Visit note: robotic lawn mower, 30,000 a year

The customer supplies finished garden machines to a large tool manufacturer, who sells them under two badges. They need a small battery mower that works unattended inside a boundary wire.

**Price:** 180 euros ex works without the dock, and their client asks for 3% less every year. The badges differ in colour, and a change must not touch anything sealed.

**Cutting:** 180 mm wide, 20 to 60 mm high in 5 mm steps, set from above without a tool. Cutter speed is 3,000 rpm. It must stand still within 2 s of a stop or a lift. Approval will be to EN 50636-2-107.

**Driving:** 35% slopes, at least 0.3 m/s on the level. It must notice by touch an obstacle ahead or behind.

**Power:** their 18 V, 5 Ah pack, 148 x 67 x 40 mm and 0.6 kg, changed with a screwdriver. They want 1.5 hours a charge at 45 W average. Their dock gives 21 V and 3 A through two spring contacts, 62 mm apart and 100 mm above the ground, which reach into the nose.

**Size:** within 620 x 420 x 260 mm for the carton, and under 9 kg, carried in one hand.

**Abuse:** the stop control must take a 150 N push, and the height control, if it turns, 3 N m against its end. The mower stays out all season in sun and rain, and people hose it down: IPX5.

**Our side:** we mould plastics and rubber and assemble by hand. Our moulds take two opposed side slides at most, and we have no machine that lays liquid sealant.

---

### What the lawn asks of it

I budget 7.5 kg, or 74 N. A 35% slope pulls back with 74 x 0.33 = 24 N, and grass adds about 10 N, so the wheels must push about 35 N. The pack holds 18 x 5 = 90 Wh, and 1.5 hours at 45 W takes 68.

Water, grass and hands all reach the machine, so the motors and boards go into one closed box. Controls and obstacle sensing work through its walls wherever they can.

### A sealed box under a loose skin

The chassis is a tub and a lid. Over it floats a separate shell, which serves as the bumper. A single skin would be cheaper, but it would need a separate bumper, with switches whose leads pierce the box. Here a 15 x 8 mm magnet in the shell's nose moves over two Hall sensors under the lid.

Four hollow rubber posts carry the shell. A round fence on the lid stops the nose after 8 mm head on and 5 mm from behind. A pin at the tail slides between two walls and keeps the shell off the wheels.

The badge colour lives in a top cover, screwed to the shell from below like the dark rear bridge behind the console. A new colour needs other resin in the same mould.

Shell, cover, bridge and posts should weigh about 1.4 kg with ASA walls of 3.2 mm. A skin of 1 mm steel weighs 2.3 times as much per area. That adds 1.8 kg and takes the mower to 9.3 kg, over the limit. Thinner steel would still disturb the coils in the nose that hear the boundary wire. ASA also stands the sun; the PC keypad film and PP wheels still need UV-stable grades.

### Three wheels, two of them driven

Two rear wheels drive and steer, and one caster carries the nose. Three wheels always touch the ground. A second caster would add a fork, a wheel, two pins and another lift sensor, which the price speaks against.

The wheels are 200 mm across. Each needs 35 x 0.1 / 2 = 1.75 N m on the slope. A bought 42 mm planetary gearmotor gives 2.5 N m rated and 4.5 at peak. At 33 rpm the mower runs 0.35 m/s. The two motors, 98 mm long, lie end to end between mounting faces 248 mm apart, which leaves 52 mm for their leads.

A 6901 ball bearing in each moulded mount stands close to the wheel, so the gearbox doesn't carry the wheel's load alone. Its shaft slides into the bearing by hand, with retaining compound, so no press bears on the gears. The wheel sits on a 10 mm hexagon. Its TPE tread is moulded over fins on the PP rim and has 24 lugs, 7 mm high.

The caster's stem and axle are the same 8 mm headed pin. When the nose is lifted the stem drops 8 mm and takes a magnet away from its sensor.

### Light blades on a direct drive

A rigid steel bar of 180 x 30 x 2 mm stores about 11.5 J at 3,000 rpm, and all of it can go into whatever it hits. I use three blades of 2.5 g on a moulded disc instead. Each swings back on its own screw and carries about 0.65 J. Pivots at 63 mm plus 27 mm of blade give a radius of 90 mm, the 180 mm asked. Both long edges are ground, so the disc can turn either way.

The motor gives 0.18 N m at 3,000 rpm, or 57 W, and drives the disc without belt or gears. Disc, blades and rotor have about 0.0003 kg m², so braking at rated torque takes 0.0003 x 314 / 0.18 = 0.5 s.

A guard travels with the cutter. Its side skirts end 7 mm below the blades at every height.

### Forty millimetres in less than one turn

Moving the wheels would need a linkage to three places. I move the cutter instead: motor, cup and guard slide on two 8 mm rods. A motor for this would add cost, so a knob turns a drum with a helical ramp, and a yoke on the cup grips the ramp.

An ordinary screw with 5 mm pitch would take eight turns, and no simple dial could show the height. With a 50 mm lead, 36° is one 5 mm step and the whole range takes 288°. The yoke's fork covers another 34°, so everything fits in one turn. A 40 mm lead would not.

The ramp stands at about 14°, too steep to hold by friction when greased. A sprung ball in notches under the knob therefore holds each step, with 130 N mm against about 70 from the cutter's weight. The drum hangs round the motor. Standing on top of it, it would lift the knob by 28 mm. To keep the knob sunk below the cover's ridges, the mower would have to grow from 232 to 260 mm, the whole limit.

At 3 N m the drum's stop rib presses the lid's detent post with 3,000 / 16 = 188 N. Over 10.8 mm that gives about 18 MPa at the root of the ASA post.

### Keeping the hose out

With no sealant machine, the lid closes on an endless 4 mm silicone cord in a groove, under 14 screws. A rubber bellows closes the gap round the moving cup. A lip seal behind a labyrinth guards the cutter's shaft. One film covers the keys, and a membrane vent lets the box breathe.

The stop cap tips about 4° on two pivots over a spring. The spring's 10.6 N, 34 mm from the pivot, asks 5.5 N at the front edge, 65 mm away, to start it moving. Two magnets work two separate Hall channels through the lid. A 150 N push lands on the lid once the cap has bottomed.

The pack stands low at the rear over a hatch with four screws and a foam gasket. Two nickel-plated bronze contacts, 18 mm wide, stand 62 mm apart behind the nose slot.

### Moulds, bought parts and leads

At 30,000 a year steel moulds pay. The housings are ASA. Cup, yoke, mounts and disc are glass-filled nylon for stiffness, and the drum is acetal because it slides. The tub needs one slide on each side for the drive seats, and its other hollows open straight, so it stays within our two. Blades are stamped, and the hub is turned.

Motors, bearings, lip seals, rods, the pack and all screws but those of the blades are bought. Both wheel drives use the same pieces. Each motor has one lead to the main board, and the cutter's lead has a loop for its 40 mm travel. Flat cables serve the console and the nose sensors.

### Order of building, and service

The cutting unit is built on the bench and set into the tub from above. Wheel drives, caster and boards follow, then the lid with its console. Knob, disc and wheels go on outside. The shell snaps onto its posts last but for battery and hatch. Blades change from below with a 3 mm key. The shell pulls off by hand and uncovers the lid screws.

### Check against the brief

- **Cut:** met, 180 mm wide, 20 to 60 mm in nine settings, from above.
- **Cutter:** 3,000 rpm met by the motor's rating at 18 V. A nearly empty pack gives 15 V, for which the windings of cutter and wheel motors have yet to be settled. The 2 s stop is worked out at 0.5 s plus sensing, to be tested, but for a lift by the tail it is missed. The caster tells only a lifted nose; a lift by the tail depends on the tilt sensor and on wheels that run without load. The carrying lip is at that end, and neither surely tells a lift at once on a slope or at a standstill, so a hand can meet turning blades. The rear wheels are fixed to the box and can't drop as the caster does, so before release the tail needs a lift sensor that answers to a hand at the lip and to a pull on the shell. Its place, and a threshold that rough ground doesn't trip, have to be worked out, and the stop after a tail lift is to be tested.
- **EN 50636-2-107:** to be tested, once the tail has its lift sensor.
- **Speed:** met at 18 V, 0.35 m/s for the 0.3 asked; in proportion, 15 V would give only 0.29.
- **Slope:** torque met, 1.75 N m of 2.5. Climbing nose first, I estimate 58 N on the drive wheels, so the tread needs a grip of about 0.6, and about 0.8 when the mower backs uphill. Wet grass is to be tested; if it grips less, the tread needs deeper lugs.
- **Touch:** 8 mm of travel ahead and 5 behind; the force that triggers it is to be tested.
- **Run time:** met on paper, 2 hours at 45 W against 1.5.
- **Pack and dock:** met. The bay is 184 x 43 x 70 mm, its hatch has cross-head screws, and the contacts span 88 to 112 mm above the ground.
- **Size:** met, 549 x 378 x 232 mm within 620 x 420 x 260.
- **Mass:** 7.5 kg estimated, to be weighed. A lip at the tail leaves 29 mm for the fingers of one hand; its strength under 74 N is to be tested.
- **Stop control, 150 N:** to be tested.
- **Height control, 3 N m:** 18 MPa at the detent post by calculation, of about 45 at yield, but its sharp root needs a radius. The drum's stem twists at about 28 MPa, of about 38 for acetal in shear, so the notches of its splines have to be worked out; the whole path from knob to lid is to be tested.
- **IPX5:** to be tested. Lid screws up to 120 mm apart are its weak spot; how far the rims bow between them must be calculated.
- **Colours:** met, as the cover sits outside the sealed box.
- **Price:** not costed, nor is the yearly 3%; a priced parts list must show both. Hand height setting, direct drive, one caster, the shared pin and magnet sensing serve it.

Two weak points remain. The blades stay almost 100 mm inside the shell's sides, so a border is left uncut. The posts should hold about 36 N each when wet; lifting by one end of the shell can load two of them with 30 N each, which is a thin margin. If they let go, the mower drops on someone's feet, so before release the shell needs at each end a loose tie to the chassis that carries the 60 N alone, with a margin for jerks still to be worked out, and can be undone for service. The slack that leaves the bumper its 8 mm also lets the mower fall into the tie, so length, stretch and anchors have to be worked out together. The model still lacks both these ties and the tail's lift sensor.

design.py (build123d, millimetres) builds the pieces and their assembly, and ends with product, the parts list, where each made piece names the folder of its shop programs. Its other words: bodies: what moves as one, the first standing still; joins: how the copies of a body hold; joints: a tree, each at 0 in the pose drawn; holds_by: the pair that keeps a setting, or hand, or load; lifted: off the floor for this move; stops: copies that meet at the end of a range; couples: gears, screws, belts and cables; followers: pushed along until they touch; rolls: how it runs on the floor; springs: their two ends; cables: drawn only; order: each copy with the way it comes from, and how far; show: about six seconds of the product at work; comes_out: pulls right out; along: threaded on before the wire is fixed; slings: cloth or cord fast to two bodies; limbs: a latch, tab or flap that bends as part of its piece; yearly: how many are made in a year; spec: the ratings, loads, sizes and flows of such a product; turn: leaves its place by turning; drives: what moves each axis. Part 1 of 3:

FILE: design.py
import math
from functools import cache

from build123d import *


# The nose points to -y. Rows of points give the right half (x > 0), from the nose to the tail.

# ---------------------------------------------------------------- axes
AXLE_Y, WHEEL_R = -15, 100
AXLE_Z = WHEEL_R
WHEEL_X, WHEEL_W = 143, 35  # inner face, width
SPINDLE_Y = -176  # height knob and cutting disc

# ---------------------------------------------------------------- shell
SKIN = 3.2  # wall of shell, cover and bridge
SHELL_FOOT, SHELL_HEAD = 20, 245
SHELL_ROWS = [  # foot of the flank, top of the flank, top of the chamfer band, top of the shoulder
    ((0, -422), (0, -411, 123), (0, -405, 133), (0, -384, 153)),
    ((48, -413), (44, -403, 123), (40, -398, 133), (28, -379, 155)),
    ((86, -393), (78, -387, 123), (71, -385, 134), (46, -366, 159)),
    ((124, -362), (118, -358, 127), (111, -355, 139), (56, -330, 174)),
    ((158, -329), (154, -325, 133), (147, -323, 147), (66, -294, 184)),
    ((176, -286), (170, -284, 139), (164, -283, 155), (78, -258, 193)),
    ((179, -222), (171, -221, 153), (163, -220, 176), (102, -212, 203)),
    ((178, -160), (168, -160, 170), (158, -162, 197), (130, -160, 214)),
    ((172, -112), (163, -110, 180), (158, -110, 207), (135, -110, 222)),
    ((159, -55), (151, -55, 185), (148, -55, 211), (126, -55, 224)),
    ((142, 10), (135, 8, 185), (133, 6, 212), (114, 4, 224)),
    ((139, 85), (133, 62, 185), (130, 54, 212), (112, 47, 224)),
    ((122, 132), (118, 91, 185), (115, 82, 215), (102, 68, 226)),
    ((65, 140), (63, 98, 185), (62, 90, 217), (56, 74, 228)),
    ((0, 141), (0, 99, 185), (0, 91, 218), (0, 75, 229)),
]
DECK_LINE = [(-445, 109), (-388, 141), (-345, 160), (-303, 175), (-233, 194), (-160, 207), (-90, 212), (0, 213), (80, 213), (160, 213)]  # y, z under the cover
DECK_CROWN = 1400  # radius across
LIP_ROWS = [  # foot, outer edge, top inside the flank
    ((0, -427), (0, -424, 47), (0, -408, 56)),
    ((50, -418), (49, -415, 47), (43, -400, 56)),
    ((90, -397), (88, -394, 47), (80, -381, 55)),
    ((132, -371), (129, -368, 48), (115, -352, 57)),
    ((170, -337), (166, -334, 52), (147, -320, 62)),
    ((188, -290), (184, -289, 62), (164, -282, 77)),
    ((190, -222), (185, -222, 73), (166, -220, 92)),
    ((189, -160), (182, -160, 83), (164, -160, 106)),
    ((186, -100), (178, -100, 88), (160, -104, 112)),
    ((130, -50), (126, -55, 88), (115, -68, 112)),
    ((0, -40), (0, -45, 88), (0, -60, 112)),
]
LIP_START = 86  # the lip leaves the nose free to this x
HEM_LINE = [(-450, 34), (-300, 40), (-130, 46)]  # lower edge of the flanks
ARCH_R, ARCH_RUN, TAIL_HEM = 107, 4, 94  # the arch runs on ahead of the wheel, for the bumper's stroke
FENDER_R, FENDER_END, FENDER_TAPER_Y = 127, 11, -85
FENDER_SECTION = [(160, FENDER_R), (171, 121), (175, 96)]  # x, radius
FENDER_EDGE = [(129, 30), (130, 5), (137, -30), (146, -60), (155, -100), (159, -150)]  # along the cover
BUMPER_PLAN, BUMPER_Z = [(161, 95), (161, 114), (105, 124), (40, 127)], 124
SLOT_ROWS = [  # outer and inner edge of the bevel round the charging slot
    ((0, -421, 62), (0, -407, 76)),
    ((28, -418, 62), (22, -405, 76)),
    ((49, -411, 64), (37, -401, 77)),
    ((61, -405, 75), (46, -397, 84)),
    ((70, -398, 100), (53, -392, 103)),
    ((78, -391, 130), (60, -386, 130)),
    ((82, -387, 175), (63, -383, 175)),
]
OPENING = [(0, -259), (27, -256), (50, -242), (63, -213), (70, -154), (71, -77), (64, -10), (53, 48)]  # the U in the cover
HORN = (84, 88)  # its edge runs on to here
COLLAR_ROWS = [  # top and foot of the collar that slopes down to the console
    ((0, -266, 192), (0, -241, 178)),
    ((29, -263, 193), (23, -238, 178)),
    ((55, -247, 197), (42, -227, 180)),
    ((68, -215, 204), (53, -203, 185)),
    ((74, -154, 212), (60, -152, 194)),
    ((75, -77, 217), (61, -77, 200)),
    ((68, -10, 218), (55, -12, 202)),
    ((48, 30, 218), (39, 20, 202)),
    ((0, 40, 218), (0, 28, 202)),
]
COLLAR_END = -8

# ---------------------------------------------------------------- top cover and bridge
SEAM = 0.5  # gap between cover, bridge and shell
COVER_ROWS = [  # top of the skirt, ridge
    ((0, -415, 130), (0, -409, 139)),
    ((27, -412, 130), (23, -406, 140)),
    ((50, -400, 135), (44, -394, 146)),
    ((61, -380, 149), (54, -374, 156)),
    ((72, -350, 162), (64, -346, 169)),
    ((90, -303, 178), (79, -300, 187)),
    ((120, -235, 194), (104, -232, 207)),
    ((146, -178, 204), (126, -176, 218)),
    ((155, -125, 208), (135, -120, 222)),
    ((144, -60, 212), (124, -55, 227)),
    ((128, 0, 216), (109, 0, 231)),
    ((128, 48, 215), (99, 46, 231)),
    ((118, 78, 216), (92, 72, 231)),
    ((84, 88, 219), (75, 83, 233)),
    ((0, 89, 220), (0, 85, 234)),
]
CROWN_ROWS = [  # y, height on the centre line, valley (x, z), ridge (x, z)
    (-440, 121, (40, 119), (52, 119)),
    (-403, 143, (40, 141), (52, 141)),
    (-360, 163, (48, 161), (62, 162)),
    (-303, 186, (60, 184), (79, 187)),
    (-232, 203, (74, 202), (104, 207)),
    (-176, 211, (82, 210), (126, 218)),
    (-120, 215, (84, 215), (135, 222)),
    (-55, 217, (80, 218), (124, 227)),
    (0, 217, (72, 218), (109, 231)),
    (50, 217, (62, 219), (95, 232)),
    (100, 217, (56, 219), (82, 229)),
]
NOSE_SKIRT = (-390, 113)  # the cover hangs into the slot ahead of this y, down to this z
BRIDGE_LINE = [(22, 190), (26, 209), (34, 218), (52, 216.5), (120, 201)]
BRIDGE_PLAN = [(51, 23), (51, 49), (79, 85), (77, 98), (60, 107), (30, 111)]
BRIDGE_HEM, BRIDGE_CORNER, BRIDGE_BLEND = 204, 10, 6
TROUGH, TROUGH_FALL = (42, 210.4), 12.5  # y, z and slope of the shell under the bridge

# ---------------------------------------------------------------- screws and walls
WALL = 3  # chassis and inner mouldings
PILOT_4, CLEAR_4, BOSS_4 = 3.2, 4.5, 8.4  # for 3.9 mm thread-forming screws
PILOT_3, CLEAR_3, BOSS_3 = 2.3, 3.4, 6.2  # for 2.9 mm thread-forming screws
PILOT_GLASS = 3.4  # for 3.9 mm screws in glass-filled nylon
RING_SEAT, RING_SEAT_DEPTH = 3.6, 1.2  # an O-ring of 1.5 mm cord round a screw: the seat is this much wider than the screw
BLEND, ROOT_BLEND, SMALL_BLEND = WALL / 2, WALL / 3, WALL / 4  # radius of the inside corners between walls, at the roots of ribs, and where there is little room
CREASE = 20  # faces that meet at a smaller angle need no radius
PCB = 1.6

# ---------------------------------------------------------------- chassis
TUB_PLAN, TUB_CORNER = [(-50, -352), (50, -352), (107.5, -282), (107.5, 80), (-107.5, 80), (-107.5, -282)], 20  # inside, at the rim
RIM_Z, RIM_W, RIM_T = 134, 9, 6
FLOOR_Z, SUMP_Z, STEP_Y = 84, 66, -74  # underside over the disc and under the motors
GROOVE, GROOVE_DEPTH = (1.8, 7.2), 2.9
GASKET_D = 4  # round cord of 30 Shore A, squeezed by a quarter
LID_SCREWS = [(120.5, 45, 0), (120.5, -75, 0), (120.5, -165, 0), (120.5, -255, 0), (88.8, -325.3, -39.4), (31, -364, -90), (58, 93, 90)]  # x, y, way out
FLANGE_T = 3
NOSE_Z, LID_Z, DECK_Z = 144, 168, 192  # top of the lid at the nose, at the sides, and round the stop button
LID_LINE = [(-400, NOSE_Z), (-250, NOSE_Z), (-241, 159), (-56, DECK_Z), (120, DECK_Z)]
HUMP_W, HUMP_END = 156, 48
VENT, VENT_D, SIDE_GUARD_X, SIDE_GUARD_Z = (0, -56), 8, 105, 34
HANDLE_W, HANDLE_Y, HANDLE_Z = 90, (68.7, 97.4), 100  # room for the fingers, and the hem of the lip

# ---------------------------------------------------------------- shell mounts
POSTS = [((66, -276), NOSE_Z, 0), ((94, 28), LID_Z, 90)]  # place, seat, way of the foot
POST_H, POST_D, POST_WALL, POST_THROAT, POST_FOOT, POST_EARS = 26, 15, 1.7, 5.4, 2.5, 14  # 60 Shore A
POST_PEG, POST_PEG_H = 5.6, 2.1  # the screws bear on these pegs
BALL_D, BALL_Z, STUD_COLLAR = 8, 20, 30  # above the seat
WELL_D, DRAIN, DRAIN_D = 12, (0, -278), 6.5
COVER_SCREWS, BRIDGE_SCREWS = [((112, -130), 203), ((36, -325), 162)], [((36, 64), 198)]
NOSE_PIN, NOSE_PIN_D, NOSE_PIN_Z, BUMP_MAGNET = (0, -300), 19.4, 149, (15, 8)
BUFFER_D, BUFFER_Z = 25, (147.5, 160)
TAIL_PIN, TAIL_PIN_D, TAIL_PIN_Z = (0, 64), 12, 172
BUMP_TRAVEL, FENCE_H, FENCE_T = (-5, 8), 12, 2.6  # struck from behind, and head on
BUMP_FLOAT, BUMP_MIDDLE = (BUMP_TRAVEL[1] - BUMP_TRAVEL[0]) / 2, sum(BUMP_TRAVEL) / 2  # the circle in which the nose floats
BUMP_YAW = round(math.degrees(math.sqrt(BUMP_FLOAT**2 - BUMP_MIDDLE**2) / (TAIL_PIN[1] - NOSE_PIN[1])), 2)

# ---------------------------------------------------------------- console
PANEL_Y, PANEL_Z, PANEL_TILT = -101, 189.5, 8.5  # middle of the keypad
PLATEAU = [(44, -228), (51, -67)]
KEYPAD_W, KEYPAD_H, KEYPAD_R, KEYPAD_SUNK, FILM_T = 90, 54, 9, 0.5, 0.3
KEY_Y, KEY_PITCH, KEY_W, KEY_H, KEY_R, KEY_RISE = -86, 19.6, 12, 9, 2, 0.6  # the keys are embossed in the film
LCD_Y, LCD_W, LCD_H, LCD_R = -107, 62, 17, 2
PANE, PANE_T = (LCD_W + 6, LCD_H + 6, 2), 1  # it lies under the film
DIAL_R, DIAL_Z = 44.5, 185.5
STOP_W, STOP_BACK_W, STOP_Y, STOP_HEM, STOP_BLEND = 85, 74, (-55, -5), 185.5, 1.5
HINGE_SEAM, HINGE_SEAM_R = [(42, -3.8), (50, -9.5)], 8  # the front edge of the hinge cover
POCKET_Z, POCKET_END, GUTTER_X = 181, 20, 26
PIVOT_Y, PIVOT_D, STOP_ARM_X = 10, 4, 31
STOP_ARM_W, STOP_ARM_FOOT, STOP_RIB = 4.4, STOP_HEM - 3, (1, 10)  # the arms bear the spring's preload
STOP_SWING = math.degrees(math.asin((STOP_HEM - POCKET_Z) / (PIVOT_Y - STOP_Y[0])))
STOP_SPRING_Y, STOP_SPRING_TOP, STOP_MAGNETS = -24, 211, (20, -44)
HINGE_SCREWS, HINGE_SEAT, RAIN_PINS = (22, 5), POCKET_Z + RING_SEAT_DEPTH, (7, 13)  # the screws go in from inside, beside the button's arms
RAIN_PIN = [(0, -18), (1.2, -18), (1.5, -17.5), (1.5, 0), (2.5, 0), (2.5, 1), (2, 1.5), (0, 1.5)]  # radius, height
DISPLAY_Z, DISPLAY_SCREWS = 174, [(40.5, -112), (-40.5, -112), (40.5, -69), (-40.5, -69), (0, -71.5)]  # top of the board
MAT_Z, MAT_W, MAT_H, SWITCH_H = 183, 81.6, 19.4, 5
MAT_FLANGE, MAT_BEAD, MAT_WEB, PLUNGER_D = 2.5, 0.2, 0.7, 5  # the bead only holds the mat down
KEY_PLAY, SWITCH_PLAY = 0.05, 0.2  # over and under each plunger
KEY_FREE = 3  # the film is free to flex this far round each key

# ---------------------------------------------------------------- height adjustment
CUT_LOW, CUT_HIGH, CUT_STEP, STEP_ANGLE = 20, 60, 5, 36  # it stands at the highest cut
LEAD = CUT_STEP * 360 / STEP_ANGLE
KNOB_TURN = (CUT_HIGH - CUT_LOW) * 360 / LEAD
KNOB_D, KNOB_Z, KNOB_TOP, LOBE_R, VALLEY_R, KNOB_WALL = 72, 186, 203, 34, 23.5, 2
KNOB_CAP_D, CAP_T = 30, 1.6
CAP_LEG, CAP_LEG_W, CAP_BARB = (11.6, 2), 5, 0.5  # outer face and middle of each leg
STEM_D, STEM_BORE, STEM_TOP, THRUST_Z = 11, 11.4, 192.5, 174.5
SPLINE_D, SPLINE_R, SPLINE_W = 8.2, 5.3, 2.2
DETENT_R, DETENT_BALL, DETENT_FLOOR, NOTCH, NOTCH_ANGLE = 16, 5, 173, 1.4, 120  # ball and track are greased
TRACK_Z, DETENT_POST = KNOB_Z + 0.6, 10.4
DRUM_R, DRUM_TOP, RAMP_R, RAMP_T, RAMP_Z, FORK_ANGLE = 29, 168.5, 34, 3, 153, 17
DRUM_VENT, DRUM_VENT_D, DRUM_WALL = (0, -15), 4.5, 2.4
TOOTH_R = DRUM_R + DRUM_WALL / 2  # the fork's teeth clear the radius at the root of the ramp
FORK_AT, DRUM_RESTS = -90, (110, 250)  # the fork is square to the rods, so that they share its moment; the rests count from it
CUP_Z, CUP_TOP, CUP_R, CUP_FLOOR, COLUMN_R = CUT_HIGH + 22, CUT_HIGH + 90, 44, 3, 39.5
DIAGONALS = (45, 135, 225, 315)
YOKE_T, SLEEVE_D, SLEEVE_Z, LEAD_HOLE_R = 3, 8.2, (144.5, 171.5), 38
ROD_X, ROD_D, ROD_SEAT, ROD_L, ROD_Z = 76, 8, 7.95, 80, 92
WELL_R, WELL_Z, GUIDE_SCREW_R, GUARD_SCREW_R = 64, 99, 73, 33
LEAD_CLIP, LEAD_D = (-92, 142), 5  # y, z where the blade motor's lead is held
BELLOWS_R, BELLOWS_WALL, SEAL_GAP = (45.5, 56.5), 1.2, 1.5  # 40 Shore A
BEAD_R, BEAD_H, BEAD_W = (42, 61.5), 0.6, (1, 0.4)  # a slim bead on each flange follows its clamp between the screws; width at root and tip

# ---------------------------------------------------------------- cutting spindle
MOTOR_D, MOTOR_L, MOTOR_PCD, MOTOR_PILOT, SPINDLE_D, SPINDLE_FLAT = 50, 52, 38, 16, 8, 3.5
HUB_D, HUB_Z, HUB_T, HUB_PILOT, HUB_PCD, SET_SCREW_Z = 42, CUT_HIGH + 8, 8, 14, 33, CUT_HIGH + 12
HUB_PILOT_H, SET_SCREW_R, SPINDLE_THREAD = 2.5, 13, 10
OUTLET_Z, OUTLET_L = 7, 5  # the lead leaves the motor here, at 45 degrees
LABYRINTH = (11.3, 13.3, 4)  # inner and outer radius, height
DISC_R, DISC_T, BLADE_R, BLADE_ANGLES = 75, 3, 63, (90, 210, 330)
BLADE_L, BLADE_W, BLADE_T, BLADE_EYE, BLADE_HOLE, BLADE_BEVEL = 35, 18, 0.6, 8, 6.3, 18  # a cut of 180
SHOULDER_D, SHOULDER_L, SHOULDER_HEAD, SHOULDER_THREAD, SOCKET = 6, 1, (9, 3), 7, (3, 2)
GUARD_R, SKIRT_X, SKIRT_L, SKIRT_DROP = 97, 98, 170, 7  # the side skirts end this far under the blades

# ---------------------------------------------------------------- wheel drives
MOUNT_X, MOUNT_T, MOUNT_SIZE, MOUNT_SCREWS = 124, 4, (70, 53), (28, 18)
GEAR_D, GEAR_L, GEAR_PCD, GEAR_PILOT = 42, 98, 35, 25
SHAFT_D, SHAFT_HEX, SHAFT_END = 12, 10, 166
JOURNAL_D = SHAFT_D - 0.03  # 12 f7: the shaft slides into its bearing, so that no press bears on the gearbox
BEARING_Z, BEARING_D, BEARING_W, BEARING_SEAT, NOSE_L = 4.5, 24, 6, 23.9, 17  # 6901
RIM_R, TREAD_R, LUGS, HUB_CAP_D = 88, 93, 24, 38
WHEEL_WALL, WHEEL_HOLE, HUB_CAP_SEAT = 3.5, 5.5, 16.2
FINGER_Y, FINGER_T, FINGER_L, FINGER_BARB, FINGER_RAMP = (4, 11), 1.1, (6.5, 8.5), 0.45, 30  # of the hub cap; its length to the barb and to the tip
SPOKES, SPOKE_SPREAD, FIELD_R, FIELD_DEPTH = 5, 30, (30, 75), 7  # twin spokes

# ---------------------------------------------------------------- caster
CASTER_Y, TRAIL, CASTER_D, CASTER_W, CASTER_DROP = -330, 18, 70, 30, 8
FORK_W, FORK_TOP, FORK_BOSS, CASTER_BORE = 43, 82, 71.5, 8.3
PIN_D, PIN_HEAD, PIN_GRIP, PIN_L, PIN_GROOVE = 8, (12, 2), 43.3, 46, (7, 0.95)  # groove for DIN 6799 7
TOWER_D, TOWER_Z = 16, (FORK_TOP + 1, FORK_BOSS + PIN_GRIP - CASTER_DROP - 1)
TOWER_CAP_GRIP, KEEL_X, KEEL_Z = 5, 5.5, 100

# ---------------------------------------------------------------- battery, boards and contacts
BATTERY, BATTERY_Y, BAY_TOP = (148, 40, 67), 43, 122
BAY, HATCH_Z, HATCH_SCREWS = (184, 43), 52, [(60, 11.5), (60, 74.5)]
BAY_SOCKET_X, BAY_CORNER, HATCH_SEAL = 83.5, 4, (-0.5, 4.5)
HATCH_SEAL_T, HATCH_GAP = 3, 2  # the foam is squeezed by a third
HATCH_RIB_T, HATCH_RIB_H, HATCH_RIB_PITCH = 2.2, 9, 19
USB, USB_MOUTH, USB_TONGUE = (-96, -56), (5.2, 12.5), (1.84, 11.1)  # USB-A
USB_COLLAR, USB_COLLAR_H, USB_GROOVE = (9, 16), 4, 0.4
PAD, PAD_T, PAD_X = (20, 34, 3), 4, 62  # a pad under each end of the pack, in line with the hatch's screws
MAIN_Z, MAIN_SIZE, MAIN_Y, MAIN_SCREWS = 136, (176, 108), -11, [(80, -58), (70, 36)]
SENSOR_Z, SENSOR_SCREWS = 126, [(44, -290)]
SENSOR_PLAN = [(14, -340), (14, -312), (74, -312), (74, -282)]
CONTACT_X, CONTACT_W, CONTACT_T, CONTACT_BEND, CONTACT_H = 31, 18, 1, 3.6, 28
CONTACT_STUD_Y, CONTACT_STUD_D, CONTACT_FACE_Y, CONTACT_TAIL = -340, 3, -358.5, 7
CONTACT_SEAT = WALL + RING_SEAT_DEPTH  # the floor is this thick under the nut
PLUGS = {  # middle of each socket on its board
    "left wheel": (48, -56), "blade": (0, -56), "right wheel": (-48, -56), "battery": (44, 33), "charge": (78, 14), "usb": (-50, 36), "rain": (-30, 36),
    "console": (-5, 36), "sensors": (-80, -22), "on display": (0, -60), "on sensors": (-24, -288),
}
MOTOR_PLUG, MOTOR_PLUG_L = (-77, MAIN_Z + PCB + 4), 11  # y, z of the back of the motors' plugs, which lie flat, and how far they stand out
SOCKET_PEGS = (2.35, -5.8)  # of a Micro-Fit 43045-0800, from the middle of its pins


# ================================================================ helpers
def slope(degrees):
    return math.tan(math.radians(degrees))


def both(half):
    """The closed outline that a right half stands for."""
    return [*half, *((-p[0], *p[1:]) for p in reversed(half) if p[0])]


def hull(rings, inset=0.0, axis=Vector(0, 0, 1)):
    """A solid with a crease along each ring of points, or the same one further in. The first and the last ring are flat, square to axis."""
    rings = [[Vector(*p) for p in ring] for ring in rings]
    count = len(rings[0])
    steps = [sum((r[(i + 1) % count] - r[i]).length for r in rings) ** 0.75 for i in range(count)]
    places = [sum(steps[:i]) for i in range(count + 1)]
    curve = lambda ring: Edge.make_spline(ring, periodic=True, parameters=places)
    wires = []
    for k, ring in enumerate(rings):
        edge, points = curve(ring).geom_adaptor(), []
        for i, point in enumerate(ring):
            along = Vector(edge.DN(places[i], 1))
            normals = [along.cross(rings[j + 1][i] - rings[j][i]).normalized() for j in (k - 1, k) if 0 <= j < len(rings) - 1]
            if len(normals) == 2:
                out = (normals[0] + normals[1]) / (1 + normals[0].dot(normals[1]))
            else:
                out = normals[0] - axis * normals[0].dot(axis)
                out /= out.dot(out)
            points.append(point - out * inset)
        wires.append(Wire([curve(points)]))
    return Solid.make_loft(wires, ruled=True)


def flat(ring, z, grow=0.0):
    """A ring of points laid at one height, and moved out by grow."""
    out = []
    for before, point, after in zip([ring[-1], *ring], ring, [*ring[1:], ring[0]]):
        away = Vector(after[1] - before[1], before[0] - after[0]).normalized() * (grow(point) if callable(grow) else grow)
        out.append((point[0] + away.X, point[1] + away.Y, z))
    return out


def moved_in(points, inset):
    """An anticlockwise polygon with every side moved in."""
    out = []
    for before, point, after in zip([points[-1], *points], points, [*points[1:], points[0]]):
        a, b = (Vector(p[1] - q[1], q[0] - p[0]).normalized() for p, q in ((before, point), (point, after)))
        shift = (a + b) * inset / (1 + a.dot(b))
        out.append((point[0] + shift.X, point[1] + shift.Y))
    return out


def outline(points, z=0.0, radius=0.0):
    """A flat polygon with round corners."""
    wire = Wire.make_polygon([(x, y, z) for x, y in points])
    return wire.fillet_2d(radius, wire.vertices()) if radius > 0 else wire


def prism(points, z0, z1, draft=1.0, radius=0.0, inset=0.0):
    """An anticlockwise polygon at z0, drawn to z1; it narrows on the way by the draft."""
    face = Face(outline(moved_in(points, inset), z0, radius and max(radius - inset, 0.3)))
    way = Vector(0, 0, z1 - z0)
    if face.normal_at().Z * way.Z < 0:
        face = -face
    return Solid.extrude_taper(face, way, draft) if draft else Solid.extrude(face, way)


def rectangle(w, h, x=0.0, y=0.0):
    return [(x - w / 2, y - h / 2), (x + w / 2, y - h / 2), (x + w / 2, y + h / 2), (x - w / 2, y + h / 2)]


def across(points, half=260.0, radius=0.0):
    """A side outline (y, z), drawn right across."""
    return Solid.extrude(Face(outline(points, -half, radius)), (0, 0, 2 * half)).moved(Plane.YZ.location)


def cone(d, z0, z1, draft=1.0, at=(0, 0)):
    """A round of diameter d at z0, which narrows toward z1."""
    plane = Plane((*at, z0), x_dir=(1, 0, 0), z_dir=(0, 0, z1 - z0))
    if not draft:
        return Solid.make_cylinder(d / 2, abs(z1 - z0), plane)
    return Solid.make_cone(d / 2, d / 2 - abs(z1 - z0) * slope(draft), abs(z1 - z0), plane)


def one(shape):
    """The largest solid that a boolean gave."""
    solids = [s for item in (shape if isinstance(shape, list) else [shape]) for s in item.solids()]
    return solids[0] if len(solids) == 1 else max(solids, key=lambda s: s.volume)


def corners(shape, where=lambda p: True, inside=True):
    """The sharp inside corners of a shape, or its outside ones, whose middles lie where asked."""
    meeting = {}
    for face in shape.faces():
        for edge in face.edges():
            meeting.setdefault(edge, []).append((face, edge))
    found = []
    for (a, edge), (b, _) in (faces for faces in meeting.values() if len(faces) == 2):
        point = edge @ 0.5
        if where(point):
            first, second = a.normal_at(point), b.normal_at(point)
            if first.get_angle(second) > CREASE and (first.cross(second).dot(edge % 0.5) < 0) == inside:
                found.append(edge)
    return found


def blend(solid, radius, where=lambda p: True, inside=True):
    """The solid with those corners rounded; as it is, for no radius."""
    return one(solid.fillet(radius, corners(solid, where, inside))) if radius else solid


def pair(solid):
    return [solid, solid.mirror(Plane.YZ)]


def sides(*places):
    """Places on the right, and their twins on the left."""
    return [(s * p[0], *p[1:]) for p in places for s in (1, -1)]


def polar(radius, *angles):
    return [(radius * math.cos(math.radians(a)), radius * math.sin(math.radians(a))) for a in angles]


def section(points):
    """A sketch (radius, height) to revolve about Z."""
    return Face(Wire.make_polygon([(r, 0, z) for r, z in points]))


def band(points, radius, inner, outer, z):
    """A sketch: the strip between two distances outside an outline."""
    return Face(*(w if k == 0 else [w] for k, w in enumerate(outline(moved_in(points, -d), z, radius + d) for d in (outer, inner))))


class Round(BasePartObject):
    """A boss or hole of diameter d at z0, which narrows toward z1 by the draft."""

    def __init__(self, d, z0, z1, draft=1.0, mode=Mode.ADD):
        super().__init__(cone(d, z0, z1, draft), mode=mode)


class Pad(BasePartObject):
    """A pad, rib or pocket: an outline at z0, which narrows toward z1 by the draft."""

    def __init__(self, points, z0, z1, draft=1.0, radius=0.0, mode=Mode.ADD):
        super().__init__(prism(points, z0, z1, draft, radius), mode=mode)


# ================================================================ skin
@cache
def deck(drop=0.0):
    """All that lies under the deck on which the cover sits."""
    wires, half = [], 230
    for k, (y, z) in enumerate(DECK_LINE):
        (y0, z0), (y1, z1) = DECK_LINE[max(k - 1, 0)], DECK_LINE[min(k + 1, len(DECK_LINE) - 1)]
        z -= drop * math.hypot(1, (z1 - z0) / (y1 - y0))
        edge = z - half**2 / (2 * DECK_CROWN)
        arc = Edge.make_spline([Vector(-half, y, edge), Vector(0, y, z), Vector(half, y, edge)])
        wires.append(Wire([arc, *Wire.make_polygon([(half, y, edge), (half, y, z - 260), (-half, y, z - 260), (-half, y, edge)], close=False).edges()]))
    return Solid.make_loft(wires)


def fender(inset):
    """The hood over the right wheel; it stops at the cover's edge."""
    section = moved_in([(110, 80), (178, 80), *reversed(FENDER_SECTION), (110, FENDER_R)], inset)
    face = Face(Wire.make_polygon([(x, AXLE_Y - r, AXLE_Z) for x, r in section]))
    axle = Axis((0, AXLE_Y, AXLE_Z), (-1, 0, 0))
    hood = Solid.revolve(face.rotate(axle, 4 + inset), 116, axle)
    hood = hood.split(Plane((0, FENDER_END - inset, AXLE_Z + FENDER_R), z_dir=(0, -1, -slope(6))))
    hood = hood.split(Plane((FENDER_SECTION[-1][0] - inset, FENDER_TAPER_Y, AXLE_Z), z_dir=(-1, slope(13), -slope(1))))
    sections = []
    for z, lean in ((150, -2.8), (250, 2.5)):
        edge = Edge.make_spline([Vector(x + lean + inset, y, z) for x, y in FENDER_EDGE])
        sections.append(Wire([edge, *Wire.make_polygon([edge @ 1, (100, -150, z), (100, 30, z), edge @ 0], close=False).edges()]))
    return one(hood.cut(Solid.make_loft(sections, ruled=True).cut(deck(inset + 1))))


def slot_funnel(inset):
    """The bevel and throat of the charging slot."""
    outer, inner = (both([*(row[k] for row in SLOT_ROWS), (0, SLOT_ROWS[-1][k][1], 200 - 10 * k)]) for k in (0, 1))
    throat = [(x * 0.98, -379, z + 0.8) for x, _, z in inner]
    funnel = hull([throat, inner, outer, [(x * 1.2, -450, z - 10 if z < 150 else z) for x, _, z in outer]], -inset, Vector(0, -1, 0))
    return funnel.split(Plane((0, -384 + inset, 76), z_dir=(0, -1, slope(3))))


def collar_funnel(inset):
    top, foot = (both([row[k] for row in COLLAR_ROWS]) for k in (0, 1))
    funnel = hull([flat(foot, 165, -2), foot, top, flat(top, 235, 3)], -inset)
    return one(funnel.cut(deck(14 + inset)))


def under_trough(lift):
    """The side outline of the trough's floor, from the tail forward."""
    y, z = TROUGH
    return [(y + run, z + lift - run * slope(TROUGH_FALL)) for run in (120, 0)]


def tail_trough(inset):
    """The deck falls away between the cover's horns, where the bridge lies."""
    walls = prism(both([*BRIDGE_PLAN[:3], (BRIDGE_PLAN[2][0], 150)]), 185, 230, -2, inset=-0.6 - inset)
    back, (y, z) = under_trough(-inset)
    return one(walls & across([(y - inset, z), back, (back[0], 240), (y - 2 - inset, 240)]))


@cache
def shell_body(inset=0.0, radius=0.0):
    """The shell as a solid: its outside, or the room in it, whose corners have a radius."""
    foot, flank, band, shoulder = (both([row[k] for row in SHELL_ROWS]) for k in range(4))
    body = one(hull([flat(foot, SHELL_FOOT), flank, band, shoulder, flat(shoulder, SHELL_HEAD, -4)], inset) & deck(inset))
    body = blend(body, radius, lambda p: p.Y > AXLE_Y and p.Z > AXLE_Z, inside=False)  # the edge of the deck
    body = blend(body, radius, lambda p: p.Y < SPINDLE_Y + 15 and p.Z > 125 and abs(p.X) > 30, inside=False)  # the top of the chamfer band
    foot, edge, top = (both([row[k] for row in LIP_ROWS]) for k in range(3))
    lip = blend(hull([flat(foot, SHELL_FOOT + 1), edge, top, flat(top, 116, -2)], inset), radius, lambda p: 30 < p.Z < 110, inside=False)
    lips = lip.cut(prism(rectangle(2 * (LIP_START + inset), 600, 0, -200), 35, 130, -12), Solid.make_box(2 * (LIP_START + inset), 600, 35, Plane((-LIP_START - inset, -500, 0)))).solids()
    bumper = blend(prism(both(BUMPER_PLAN), BUMPER_Z - inset, 80, -3, 7, inset), radius, lambda p: p.Z > AXLE_Z, inside=False)
    body = one(body.fuse(*lips, bumper, *pair(fender(inset))))
    body = blend(body, radius, lambda p: abs(p.X) > FENDER_EDGE[1][0] + 3 and p.Z > 170 and -120 < p.Y < FENDER_END + 1, inside=False)  # the fenders
    body = blend(one(body.cut(collar_funnel(inset))), radius, lambda p: abs(p.X) < LIP_START and -300 < p.Y < TROUGH[0] and p.Z > 170, inside=False)
    body = blend(one(body.cut(tail_trough(inset))), radius, lambda p: abs(p.X) < LIP_START and p.Y > TROUGH[0] + SKIN and p.Z > 190, inside=False)
    return blend(one(body.cut(slot_funnel(inset))), radius, lambda p: abs(p.X) < SLOT_ROWS[4][0][0] and 50 < p.Z < AXLE_Z and p.Y < NOSE_SKIRT[0], inside=False)


def shell_openings():
    """What is cut from below: the hem with the wheel arches, and the back of the charging slot."""
    hem = across([(-450, -5), (170, -5), (170, TAIL_HEM), (AXLE_Y, TAIL_HEM), (AXLE_Y - 5, HEM_LINE[-1][1]), *reversed(HEM_LINE)])
    sections = []
    for x, r in ((-260, ARCH_R), (-138, ARCH_R), (-130, ARCH_R - 11), (130, ARCH_R - 11), (138, ARCH_R), (260, ARCH_R)):
        y, z = r * math.cos(math.radians(7)), r * math.sin(math.radians(7))
        front, back = Vector(x, AXLE_Y - y - ARCH_RUN, AXLE_Z + z), Vector(x, AXLE_Y + y, AXLE_Z + z)
        feet = [back + Vector(0, 0.123, -1) * (z + 90), front + Vector(0, -0.123, -1) * (z + 90)]
        sections.append(Wire([Edge.make_three_point_arc(front, (x, AXLE_Y, AXLE_Z + r), back), *Wire.make_polygon([back, *feet, front], close=False).edges()]))
    mouth = prism(both([(0, -403), (38, -399), (65, -385), (69, -360)]), 30, 127, 3)
    return [hem, Solid.make_loft(sections, ruled=True), mouth]


def console_window():
    """The console shows through the collar, which ends ahead of the bridge."""
    foot = both([row[1] for row in COLLAR_ROWS])
    return [hull([flat(foot, 160, -1), flat(foot, 230, -1)]), prism(rectangle(140, 52, 0, COLLAR_END + 26), 180, 230, 0, 8)]


def wells():
    """Where cover and bridge sit in the deck: place, height of the floor's top, width."""
    seats = [(p, seat + STUD_COLLAR + SKIN) for p, seat, _ in POSTS] + COVER_SCREWS + BRIDGE_SCREWS
    return [((s * x, y), z, WELL_D) for (x, y), z in seats for s in (1, -1)]


def at_well(p):
    return any(math.dist((p.X, p.Y), at) < d for at, _, d in wells())


def shell_form(inset, radius=0.0):
    form = one(shell_body(inset, radius).cut(*(cone(d + 2 * inset, z - inset, z + 34, -2, at) for at, z, d in wells())))
    return blend(form, radius, at_well, inside=False)


def shell_pins():
    """Two tubes hang from the deck, open below, so that no rain stands in them. The one at the nose holds the magnet."""
    (d, h), top = BUMP_MAGNET, 215
    nose = cone(NOSE_PIN_D, NOSE_PIN_Z, 190, -0.5, NOSE_PIN).fuse(prism(rectangle(2, 32, *NOSE_PIN), BUFFER_Z[1] + 1, 190, -0.6))
    tail = cone(TAIL_PIN_D, TAIL_PIN_Z + 3, top, -0.5, TAIL_PIN).fuse(cone(TAIL_PIN_D, TAIL_PIN_Z + 3, TAIL_PIN_Z, 20, TAIL_PIN))
    return [one(nose.cut(cone(d + 0.1, NOSE_PIN_Z, NOSE_PIN_Z + h, 0, NOSE_PIN), cone(d - 1.2, NOSE_PIN_Z, top, 0.5, NOSE_PIN))), one(tail.cut(cone(TAIL_PIN_D - 4.4, TAIL_PIN_Z, top, 0.5, TAIL_PIN)))]


@cache
def shell_outside():
    """The outside of the shell, with a radius wherever one wall stands on another."""
    body = blend(shell_form(0), SKIN / 2, at_well)
    body = blend(body, SKIN / 2, lambda p: abs(p.Z - BUMPER_Z) < 0.1)
    body = blend(body, SKIN / 2, lambda p: abs(p.X) > LIP_START and p.Y < SPINDLE_Y and HEM_LINE[-1][1] < p.Z < AXLE_Z)  # along the lips
    body = blend(body, SKIN / 4, lambda p: abs(p.X) > FENDER_EDGE[0][0] and -60 < p.Y < 0 and p.Z > 200)  # beside the cover
    return blend(body, SKIN / 4, lambda p: BRIDGE_PLAN[1][1] < p.Y < BRIDGE_PLAN[2][1] - 5 and BRIDGE_PLAN[1][0] < abs(p.X) < BRIDGE_PLAN[2][0])  # beside the bridge


def shell_room():
    return one(shell_form(SKIN, SKIN / 2).cut(*shell_pins()))


def make_shell():
    with BuildPart() as shell:
        add(shell_outside())
        add(shell_room(), mode=Mode.SUBTRACT)
        for cutter in (*shell_openings(), *console_window()):
            add(cutter, mode=Mode.SUBTRACT)
        with Locations(*((*at, z) for at, z, _ in wells())):
            Round(CLEAR_4, 1, -SKIN - 1, 0, Mode.SUBTRACT)
        with Locations(DRAIN):
            Round(DRAIN_D, 165, 195, 0, Mode.SUBTRACT)
    return shell.part


def make_bump_buffer():
    """Shuts the magnet in, and cushions the nose pin in its fence."""
    low, high = BUFFER_Z
    with BuildPart() as buffer:
        Round(BUFFER_D, high, low, 0.7)
        Round(NOSE_PIN_D - 0.4, NOSE_PIN_Z, high, -0.5, Mode.SUBTRACT)
    return buffer.part


def crown(drop):
    """All that lies under the top of the cover: flat in the middle, rising to the ridges."""
    wires = []
    for k, (y, z, (xv, zv), (xr, zr)) in enumerate(CROWN_ROWS):
        before, after = CROWN_ROWS[max(k - 1, 0)], CROWN_ROWS[min(k + 1, len(CROWN_ROWS) - 1)]
        fall, rise = (after[1] - before[1]) / (after[0] - before[0]), (zr - zv) / (xr - xv)
        half = [(0, z, 0), (xv * 0.6, z + (zv - z) * 0.4, 0), (xv, zv, rise / 2), (xr, zr, rise), (xr + 55, zr + 55 * rise, rise)]
        points = [Vector(x, y, h - drop * math.hypot(1, fall, tilt)) for x, h, tilt in half]
        points = [Vector(-p.X, y, p.Z) for p in points[:0:-1]] + points
        top = Edge.make_spline(points, parameters=[-150, -100, -72, -43, 0, 43, 72, 100, 150])
        wires.append(Wire([top, *Wire.make_polygon([top @ 1, (points[-1].X + 40, y, 60), (points[0].X - 40, y, 60), top @ 0], close=False).edges()]))
    return Solid.make_loft(wires)


def cover_opening(grow):
    sections = []
    for z, lean in ((170, -2), (250, 2)):
        half = [*OPENING, HORN, (HORN[0] + 10, 120)]
        ring = moved_in(both(half), -grow - lean)
        n = len(OPENING)
        curve = Edge.make_spline([Vector(x, y, z) for x, y in (*ring[1 - n :], *ring[:n])])
        sections.append(Wire([curve, *Wire.make_polygon([(x, y, z) for x, y in ring[n - 1 : 2 - n]], close=False).edges()]))
    return Solid.make_loft(sections, ruled=True)


@cache
def cover_body(inset=0.0):
    skirt, ridge = (both([row[k] for row in COVER_ROWS]) for k in range(2))
    past = [tuple(r + 0.45 * (r - s) for s, r in zip(a, b)) for a, b in zip(skirt, ridge)]
    body = hull([flat(skirt, 100 - inset, lambda p: (p[2] - 100) * slope(3)), skirt, past, flat(past, 260, -3)], inset)
    return one(one(body & crown(inset)).cut(cover_opening(inset)))


def cover_seat(lift=0.0):
    y, z = NOSE_SKIRT
    return one(deck(-SEAM - lift).cut(across([(-440, z + lift), (y - lift, z + lift), (y + 5 - lift, 170), (-440, 170)], 90)))


def hanging_boss(wall, at, foot):
    """A screw boss from the height foot up into a curved wall, and its hole."""
    (inner, _), (outer, normal) = sorted(wall.find_intersection_points(Axis((*at, 0), (0, 0, 1))), key=lambda hit: hit[0].Z)[-2:]
    middle = Plane((inner + outer) / 2, z_dir=normal if normal.Z < 0 else -normal)
    return cone(BOSS_4 - 0.6, foot, outer.Z + 5, -0.7, at).split(middle), cone(PILOT_4, foot, inner.Z - 0.6, 0.5, at)


def make_top_cover():
    with BuildPart() as cover:
        add(cover_body())
        add(blend(cover_body(SKIN), SKIN / 2, lambda p: p.Z > NOSE_SKIRT[1], inside=False), mode=Mode.SUBTRACT)
        add(cover_seat(), mode=Mode.SUBTRACT)
        bosses, holes = zip(*(hanging_boss(cover.part, at, z) for at, z, _ in wells()[:8]))
        add(bosses)
        fillet(corners(cover.part, at_well), SKIN / 8)  # small, so that the top doesn't sink over the bosses
        add(holes, mode=Mode.SUBTRACT)
    return cover.part


def bridge_body(inset=0.0):
    foot = BRIDGE_LINE[0][1] - 2 * inset
    profile = moved_in([(BRIDGE_LINE[0][0], foot), (BRIDGE_LINE[-1][0], foot), *reversed(BRIDGE_LINE[1:])], inset)
    return one(across(profile, radius=BRIDGE_BLEND - inset) & prism(both(BRIDGE_PLAN), 185, 230, 1, BRIDGE_CORNER, inset - 0.4))


def bridge_seat(lift=0.0):
    """The bridge lies in the shell's trough, and hangs into the console's opening ahead of it."""
    back, (y, z) = under_trough(SEAM + lift)
    return across([(-20, 150), (back[0], 150), back, (y - lift, z), (y - 3 - lift, BRIDGE_HEM + lift), (-20, BRIDGE_HEM + lift)])


def make_rear_bridge():
    with BuildPart() as bridge:
        add(bridge_body())
        add(bridge_body(SKIN), mode=Mode.SUBTRACT)
        add(bridge_seat(), mode=Mode.SUBTRACT)
        bosses, holes = zip(*(hanging_boss(bridge.part, at, z) for at, z, _ in wells()[8:10]))
        add(bosses)
        add(holes, mode=Mode.SUBTRACT)
    return bridge.part


# ================================================================ chassis
def handle_niche(inset):
    return prism(rectangle(HANDLE_W, 40, 0, HANDLE_Y[0] + 20), BAY_TOP + inset, 40, -0.6, 4, -inset)


def tub_body(inset):
    """The tub as a solid: high over the disc, deep under the motors, with a well for the cutting unit, a bay for the battery and a niche for the hand."""
    bulge, hollow = BLEND + WALL - inset, BLEND + inset
    body = prism(TUB_PLAN, RIM_Z + inset, 40, 1.5, TUB_CORNER, inset - WALL - inset * slope(1.5))
    under = across(moved_in([(-400, 20), (120, 20), (120, SUMP_Z), (STEP_Y + 3, SUMP_Z), (STEP_Y, FLOOR_Z), (-400, FLOOR_Z)], -inset))
    under = blend(blend(under, bulge + 0.5), hollow, lambda p: abs(p.Y - STEP_Y) < 5 and p.X == 0, inside=False)
    body = blend(one(body.cut(under)), bulge, lambda p: p.Z < RIM_Z, inside=False)
    well = cone(2 * (WELL_R + inset), WELL_Z - WALL + inset, 70, -2, (0, SPINDLE_Y))
    bay = prism(rectangle(*BAY, 0, BATTERY_Y), BAY_TOP + inset, 45, -1, 4, -inset)
    pillars = [cone(7 + 2 * inset, top - 13 + inset, 50, -1.5, at) for places, top in ((MAIN_SCREWS[:1], MAIN_Z), (SENSOR_SCREWS, SENSOR_Z)) for at in sides(*places)]
    body = blend(one(body.cut(well)), bulge + 0.5, lambda p: abs(p.Z - FLOOR_Z - inset) < 0.1, inside=False)
    return blend(one(body.cut(bay, handle_niche(inset), *pillars)), BLEND, lambda p: p.Z < RIM_Z, inside=not inset)


def ear(reach):
    """A lug that stands out from the rim round a screw."""
    return [(-6, -5.5), (reach - 3, -5.5), (reach, -2.5), (reach, 2.5), (reach - 3, 5.5), (-6, 5.5)]


def lid_screw_places():
    return [Location((s * x, y, 0), (0, 0, a if s > 0 else 180 - a)) for x, y, a in LID_SCREWS for s in (1, -1)]


def drive_side(s):
    """Z along the axle and outward, from the face on which the motor mount sits."""
    return Location(Plane((s * MOUNT_X, AXLE_Y, AXLE_Z), x_dir=(0, s, 0), z_dir=(s, 0, 0)))


def mount_holes():
    return [(a * MOUNT_SCREWS[0], b * MOUNT_SCREWS[1]) for a in (1, -1) for b in (1, -1)]

def make_chassis_tub():
    with BuildPart() as tub:
        add(tub_body(0))
        # rim and screw bosses
        Pad(moved_in(TUB_PLAN, -RIM_W), RIM_Z, RIM_Z - RIM_T + 0.6, 1.5, TUB_CORNER + RIM_W)
        Pad(moved_in(TUB_PLAN, 0.15 - RIM_W), RIM_Z - RIM_T + 0.6, RIM_Z - RIM_T, 86, TUB_CORNER + RIM_W - 0.15)
        fillet(corners(tub.part, lambda p: p.Z > BAY_TOP + WALL), BLEND)
        with Locations(*lid_screw_places()):
            Pad(ear(5.5), RIM_Z, RIM_Z - FLANGE_T)
            Round(BOSS_4, RIM_Z - 1, RIM_Z - 14)
            Pad(rectangle(9, 1.8, -7.5), RIM_Z - 1, RIM_Z - 13, 0.7)
        # carrying handle: a lip between two cheeks, behind the niche
        rear, lip = TUB_PLAN[3][1], HANDLE_Y[1]
        Pad(rectangle(HANDLE_W + 11, 14, 0, lip - 3), RIM_Z, RIM_Z - FLANGE_T, 1, 2)
        Pad(rectangle(HANDLE_W + 9.6, 3.2, 0, lip + 1.6), RIM_Z - 1, HANDLE_Z, 0.6, 1)
        with Locations(*sides((HANDLE_W / 2 + 3, (rear + lip) / 2))):
            Pad(rectangle(2.6, lip - rear + 3), RIM_Z - 1, HANDLE_Z + 1, 0.6)
        fillet(corners(tub.part, lambda p: rear + RIM_W - 1 < p.Y < lip + 1 and abs(p.X) < HANDLE_W / 2 + 2.5 and p.Z > HANDLE_Z + 2 and abs(p.Z - RIM_Z + RIM_T - 0.6) > 0.2), BLEND)
        # ribs keep each charging contact from turning, and back it against the dock
        with Locations(*sides((CONTACT_X, CONTACT_FACE_Y))):
            with GridLocations(CONTACT_W + 2.8, 0, 2, 1):
                Pad(rectangle(2.8, 8, 0, 3), RIM_Z - 4, FLOOR_Z + 2, 0.6)
            Pad(rectangle(2.6, 6, 0, CONTACT_T + 2.9), RIM_Z - 4, FLOOR_Z + 6, 0.5)
        fillet(corners(tub.part, lambda p: abs(abs(p.X) - CONTACT_X) < CONTACT_W and p.Y < TUB_PLAN[0][1] and abs(p.Z - (RIM_Z + FLOOR_Z) / 2) < 5), ROOT_BLEND)
        # collars and bosses for the wheel drives
        for s in (1, -1):
            with Locations(drive_side(s)):
                Round(GEAR_D + 9, 0, -17, -1)
                with Locations(*mount_holes()):
                    Round(BOSS_4 - 0.4, 0, -17, -1)
        fillet(corners(tub.part, lambda p: abs(p.Y - AXLE_Y) < MOUNT_SIZE[0] / 2 and p.Z < RIM_Z - RIM_T), SMALL_BLEND)
        add(tub_body(WALL), mode=Mode.SUBTRACT)
        fillet(tub.faces().filter_by_position(Axis.Z, RIM_Z, RIM_Z).sort_by(SortBy.AREA)[-1].inner_wires()[0].edges(), BLEND - 0.4)  # leads the lid in
        groove = Solid.extrude(band(TUB_PLAN, TUB_CORNER, *GROOVE, RIM_Z), (0, 0, -GROOVE_DEPTH))
        add(blend(groove, SMALL_BLEND, lambda p: p.Z < RIM_Z - GROOVE_DEPTH + 0.1, inside=False), mode=Mode.SUBTRACT)
        with Locations(*lid_screw_places()):
            Round(PILOT_4, RIM_Z, RIM_Z - 12, 0.5, Mode.SUBTRACT)
        with Locations(*sides((45, AXLE_Y))):  # cradles under the motors
            Pad(rectangle(2.2, 30), SUMP_Z + 1, AXLE_Z - 15, 0.7)
        fillet(corners(tub.part, lambda p: p.Y < 5 and abs(p.Z - SUMP_Z - WALL) < 0.1), ROOT_BLEND)
        for s in (1, -1):
            with Locations(drive_side(s)):
                Round(GEAR_D + 1.2, 0, -22, 0.7, Mode.SUBTRACT)
                Round(GEAR_D + 0.6, -70, -90, 0, Mode.SUBTRACT)
                with Locations(*mount_holes()):
                    Round(PILOT_4, 0, -13, 0.5, Mode.SUBTRACT)
        # cutting unit
        with Locations((0, SPINDLE_Y)):
            Round(2 * BELLOWS_R[1] + 4, WELL_Z - WALL - 1, WELL_Z + 1, -2, Mode.SUBTRACT)
            with Locations(*polar(GUIDE_SCREW_R, *DIAGONALS)):
                Round(BOSS_4, FLOOR_Z + 1, WELL_Z + SEAL_GAP)
                Round(PILOT_4, WELL_Z + SEAL_GAP, FLOOR_Z + WALL, 0.5, Mode.SUBTRACT)
        with Locations((0, LEAD_CLIP[0])):  # a fork grips the blade motor's lead
            Pad(rectangle(14, 3.2), FLOOR_Z + 1, LEAD_CLIP[1] + 6, 0.5)
            Pad(rectangle(LEAD_D - 0.1, 5), LEAD_CLIP[1] + 6, LEAD_CLIP[1] - 2.6, 0.5, mode=Mode.SUBTRACT)
        # ribs on the floor, and walls under it that keep feet from the blades
        foot, near, far = FLOOR_Z + WALL - 0.5, WELL_R - 1.5, STEP_Y - SPINDLE_Y
        with Locations(*sides(*((85, SPINDLE_Y + y) for y in (-22, 22)))):
            Pad(rectangle(44, 1.9), foot, FLOOR_Z + 13)
        with Locations(*sides(*((22, SPINDLE_Y + k * (near + far) / 2) for k in (1, -1)))):
            Pad(rectangle(2.1, far - near), foot, FLOOR_Z + 11)
        fillet(corners(tub.part, lambda p: abs(p.X) < WELL_R - 4 and abs(p.Z - FLOOR_Z - WALL) < 0.1), ROOT_BLEND)
        with Locations(*sides((SIDE_GUARD_X, SPINDLE_Y + 7))):
            Pad(rectangle(3.6, 184), FLOOR_Z + 1, SIDE_GUARD_Z, 0.8, 1.5)
        fillet(corners(tub.part, lambda p: abs(p.X) > SIDE_GUARD_X - 2 and abs(p.Y - SPINDLE_Y) < 110 and p.Z < FLOOR_Z + 1), BLEND)
        with Locations((0, -38)), GridLocations(19, 0, 8, 1):  # a comb lifts the grass behind the disc
            Pad(rectangle(2.2, 54), SUMP_Z + 1, SUMP_Z - 14)
        fillet(corners(tub.part, lambda p: p.Y < 0 and abs(p.Z - SUMP_Z) < 0.1), ROOT_BLEND)
        # caster tower, on two keels that run from the front wall to the well
        front, back = TUB_PLAN[0][1] - 0.5, SPINDLE_Y - WELL_R - 1.5
        with Locations(*sides((KEEL_X, (front + back) / 2))):
            Pad(rectangle(2.6, back - front), foot, KEEL_Z - 1.5, 0.6)
        with Locations((0, CASTER_Y)):
            Round(TOWER_D, FLOOR_Z + 1, TOWER_Z[1], 0.7)
            Round(TOWER_D, FLOOR_Z + 1, TOWER_Z[0])
            Pad(rectangle(42, 2.2), FLOOR_Z + 1, FLOOR_Z + 11)
            Round(PIN_D + 2, *TOWER_Z, 0, Mode.SUBTRACT)
        fillet(corners(tub.part, lambda p: p.Y < SPINDLE_Y and (abs(p.X) < TOWER_D or abs(p.Y - CASTER_Y) < 2) and FLOOR_Z + 1 < p.Z < KEEL_Z - 2), ROOT_BLEND)
        # board bosses
        for places, top in ((MAIN_SCREWS, MAIN_Z), (SENSOR_SCREWS, SENSOR_Z)):
            with Locations(*sides(*places)):
                Round(BOSS_3, top, top - 12, -1)
                Round(PILOT_3, top, top - 10.5, 0.5, Mode.SUBTRACT)
        Pad(rectangle(3.2, 11, 10, STEP_Y + 6), SUMP_Z + 1, MAIN_Z, 0.5)  # props the main board beside its middle socket
        fillet(corners(tub.part, lambda p: abs(p.X - 10) < 2 and abs(p.Y - STEP_Y - 6) < 7 and SUMP_Z + 2 < p.Z < FLOOR_Z - 4 or abs(p.Z - BAY_TOP - WALL) < 0.1 and abs(p.Y - MAIN_SCREWS[1][1]) < 5), ROOT_BLEND)
        # battery bay: sealing rim, end ribs, sockets and hatch bosses
        mouth = moved_in(rectangle(*BAY, 0, BATTERY_Y), -(BAY_TOP - SUMP_Z - 1) * slope(1))
        add(prism(mouth, SUMP_Z + 1, HATCH_Z + HATCH_GAP, 1, 5, -WALL - 0.3).cut(prism(rectangle(*BAY, 0, BATTERY_Y), BAY_TOP, 45, -1, 4), handle_niche(0)))
        fillet(corners(tub.part, lambda p: p.Y > 0 and abs(p.Z - SUMP_Z) < 0.1), BLEND)
        with Locations(*sides(*((BATTERY[0] / 2 + 1.6, BATTERY_Y + k * (BAY[1] / 2 - 2)) for k in (1, -1)))):
            Pad(rectangle(2.2, 8), BAY_TOP + 1, BAY_TOP - 45, 0.6)
        with Locations(*sides(*((x, BATTERY_Y + k * (BATTERY[1] / 2 + 1.7)) for k in (1, -1) for x in (20, 55)))):
            Pad(rectangle(2.2, 3.2), BAY_TOP + 1, BAY_TOP - 45, 0.5)
        with Locations((BAY_SOCKET_X, BATTERY_Y, BAY_TOP), (*USB, SUMP_Z)):
            Pad(rectangle(9, 16), -1, WALL + 1, 0, 1, Mode.SUBTRACT)
        with Locations(*sides(*((x, y + math.copysign(5, BATTERY_Y - y)) for x, y in HATCH_SCREWS))):
            Pad(rectangle(5, 4), HATCH_Z + HATCH_SEAL_T, SUMP_Z + 1, -1)
        with Locations(*sides(*HATCH_SCREWS)):
            Round(9.4, HATCH_Z, SUMP_Z + 1, -1)
            Round(5, HATCH_Z, HATCH_Z + 10, 0, Mode.SUBTRACT)
            Round(4.2, HATCH_Z + 10, SUMP_Z, 1, Mode.SUBTRACT)
        with Locations(*sides((CONTACT_X, CONTACT_STUD_Y))):
            Round(11, FLOOR_Z + 1, FLOOR_Z + CONTACT_SEAT)
            Round(3.2, FLOOR_Z - 1, FLOOR_Z + CONTACT_SEAT, 0, Mode.SUBTRACT)
            Round(CONTACT_STUD_D + RING_SEAT, FLOOR_Z, FLOOR_Z + RING_SEAT_DEPTH, 0, Mode.SUBTRACT)  # O-ring 3 x 1.5
        with Locations(VENT):
            Round(VENT_D, SUMP_Z - 1, SUMP_Z + WALL + 1, 0, Mode.SUBTRACT)
    return tub.part


def make_lid_gasket():
    """An endless round cord along the middle of the groove; z = 0 is the groove's floor."""
    middle = sum(GROOVE) / 2
    path = outline(moved_in(TUB_PLAN, -middle), GASKET_D / 2, TUB_CORNER + middle)
    with BuildPart() as gasket:
        with BuildSketch(Plane(path @ 0, x_dir=(path % 0).cross(Vector(0, 0, 1)), z_dir=path % 0)):
            Circle(GASKET_D / 2)
        sweep(path=path)
    return gasket.part


PANEL = Plane((0, PANEL_Y, PANEL_Z), x_dir=(1, 0, 0), z_dir=(0, -math.sin(math.radians(PANEL_TILT)), math.cos(math.radians(PANEL_TILT))))
KEYS = [((k - 1.5) * KEY_PITCH, KEY_Y) for k in range(4)]


def on_panel(y):
    """How far up the slope of the keypad a place lies."""
    return (y - PANEL_Y) / math.cos(math.radians(PANEL_TILT))


def post_places():
    return [Location((s * x, y, seat), (0, 0, way)) for (x, y), seat, way in POSTS for s in (1, -1)]


def hinge_cover_plan(edge, end, gap=0.0):
    return both([*((x, y - gap) for x, y in HINGE_SEAM), (edge, HINGE_SEAM[-1][1] - gap), (edge, end)])


def lid_body(inset):
    """The lid as a solid: low at the nose, with a hump that carries the console."""
    bulge, hollow = BLEND + WALL - inset, BLEND + inset
    top = across(moved_in([(-400, 100), (120, 100), *reversed(LID_LINE)], inset))
    top = blend(blend(top, hollow), bulge + 0.5, lambda p: abs(p.Y - LID_LINE[2][0]) < 5 and p.X == 0, inside=False)
    if inset:
        top = top.fillet(10, top.edges().filter_by(Axis.X).filter_by_position(Axis.Y, LID_LINE[3][0] - 1, LID_LINE[3][0] + 1))
    dome = prism(TUB_PLAN, RIM_Z - 3 - inset, LID_Z - inset, 2, TUB_CORNER, 0.4 + inset - inset * slope(2))
    dome = blend(one(dome & top), bulge, lambda p: p.Z > RIM_Z, inside=False)
    hump = prism(rectangle(HUMP_W, HUMP_END + 215, 0, (HUMP_END - 215) / 2), 150, 200, 3, 12, inset)
    plateau = prism([(x, on_panel(y)) for x, y in both(PLATEAU)], -inset, -15 - inset, -35, 11, inset * slope(27.5)).moved(PANEL.location)
    dial = cone(2 * (DIAL_R - 1.5 - inset * 0.8), DIAL_Z - inset, 165, -14, (0, SPINDLE_Y))
    rod_caps = [cone(ROD_D + 14 - 2 * inset, ROD_Z + ROD_L + 1 + WALL - inset, 160, -2, at) for at in sides((ROD_X, SPINDLE_Y))]  # they trap the rods
    seam = hinge_cover_plan(HUMP_W / 2 + 10, HUMP_END + 10, 0.4)
    rebate = prism([p for p in seam if abs(p[0]) > HUMP_W / 2 or not inset], DECK_Z - WALL - inset, 200, -2, HINGE_SEAM_R, -inset)
    pocket = both([(STOP_W / 2 + 1.3, STOP_Y[0] - 1.2), (STOP_BACK_W / 2 + 1.2, STOP_Y[1]), (STOP_ARM_X + 9.5, PIVOT_Y - 7), (STOP_ARM_X + 9.5, POCKET_END), (GUTTER_X, POCKET_END), (GUTTER_X, HUMP_END + 10)])
    pocket = prism(pocket, POCKET_Z - inset, 200, -2, hollow - inset, -inset)
    pocket = blend(pocket, hollow - 0.3, lambda p: p.Z < POCKET_Z + 1, inside=False)
    hump = one(one(hump & top).cut(rebate))
    if inset:
        hump = blend(hump, BLEND, lambda p: p.Z > LID_Z and p.Y > SPINDLE_Y, inside=False)
        plateau, dial, *rod_caps = (solid.fillet(BLEND, solid.faces().sort_by(Axis((0, 0, 0), PANEL.z_dir))[-1].edges()) for solid in (plateau, dial, *rod_caps))
    body = one(one(dome.fuse(hump, plateau, dial, *rod_caps)).cut(pocket))
    if inset:
        return blend(body, BLEND, lambda p: p.Z > LID_Z, inside=False)
    at_dial = lambda p: math.hypot(p.X, p.Y - SPINDLE_Y) < DIAL_R + WALL
    body = blend(body, BLEND, lambda p: 0 < ROD_X - 1 - abs(p.X) < ROD_D + WALL and abs(p.Y - SPINDLE_Y) < ROD_D + WALL)  # feet of the rod caps
    body = blend(body, BLEND, lambda p: p.Y > SPINDLE_Y + 20 and p.Z < LID_Z + 0.1)  # of the hump
    body = blend(body, BLEND, lambda p: abs(p.X) < PLATEAU[1][0] + 5 and p.Y < STOP_Y[0] and not at_dial(p))  # of the plateau
    body = blend(body, ROOT_BLEND, at_dial)
    return blend(body, SEAM, lambda p: abs(p.Z - DECK_Z + WALL) < 0.1 and p.Y > STOP_Y[1] - 10)  # the hinge cover's rebate
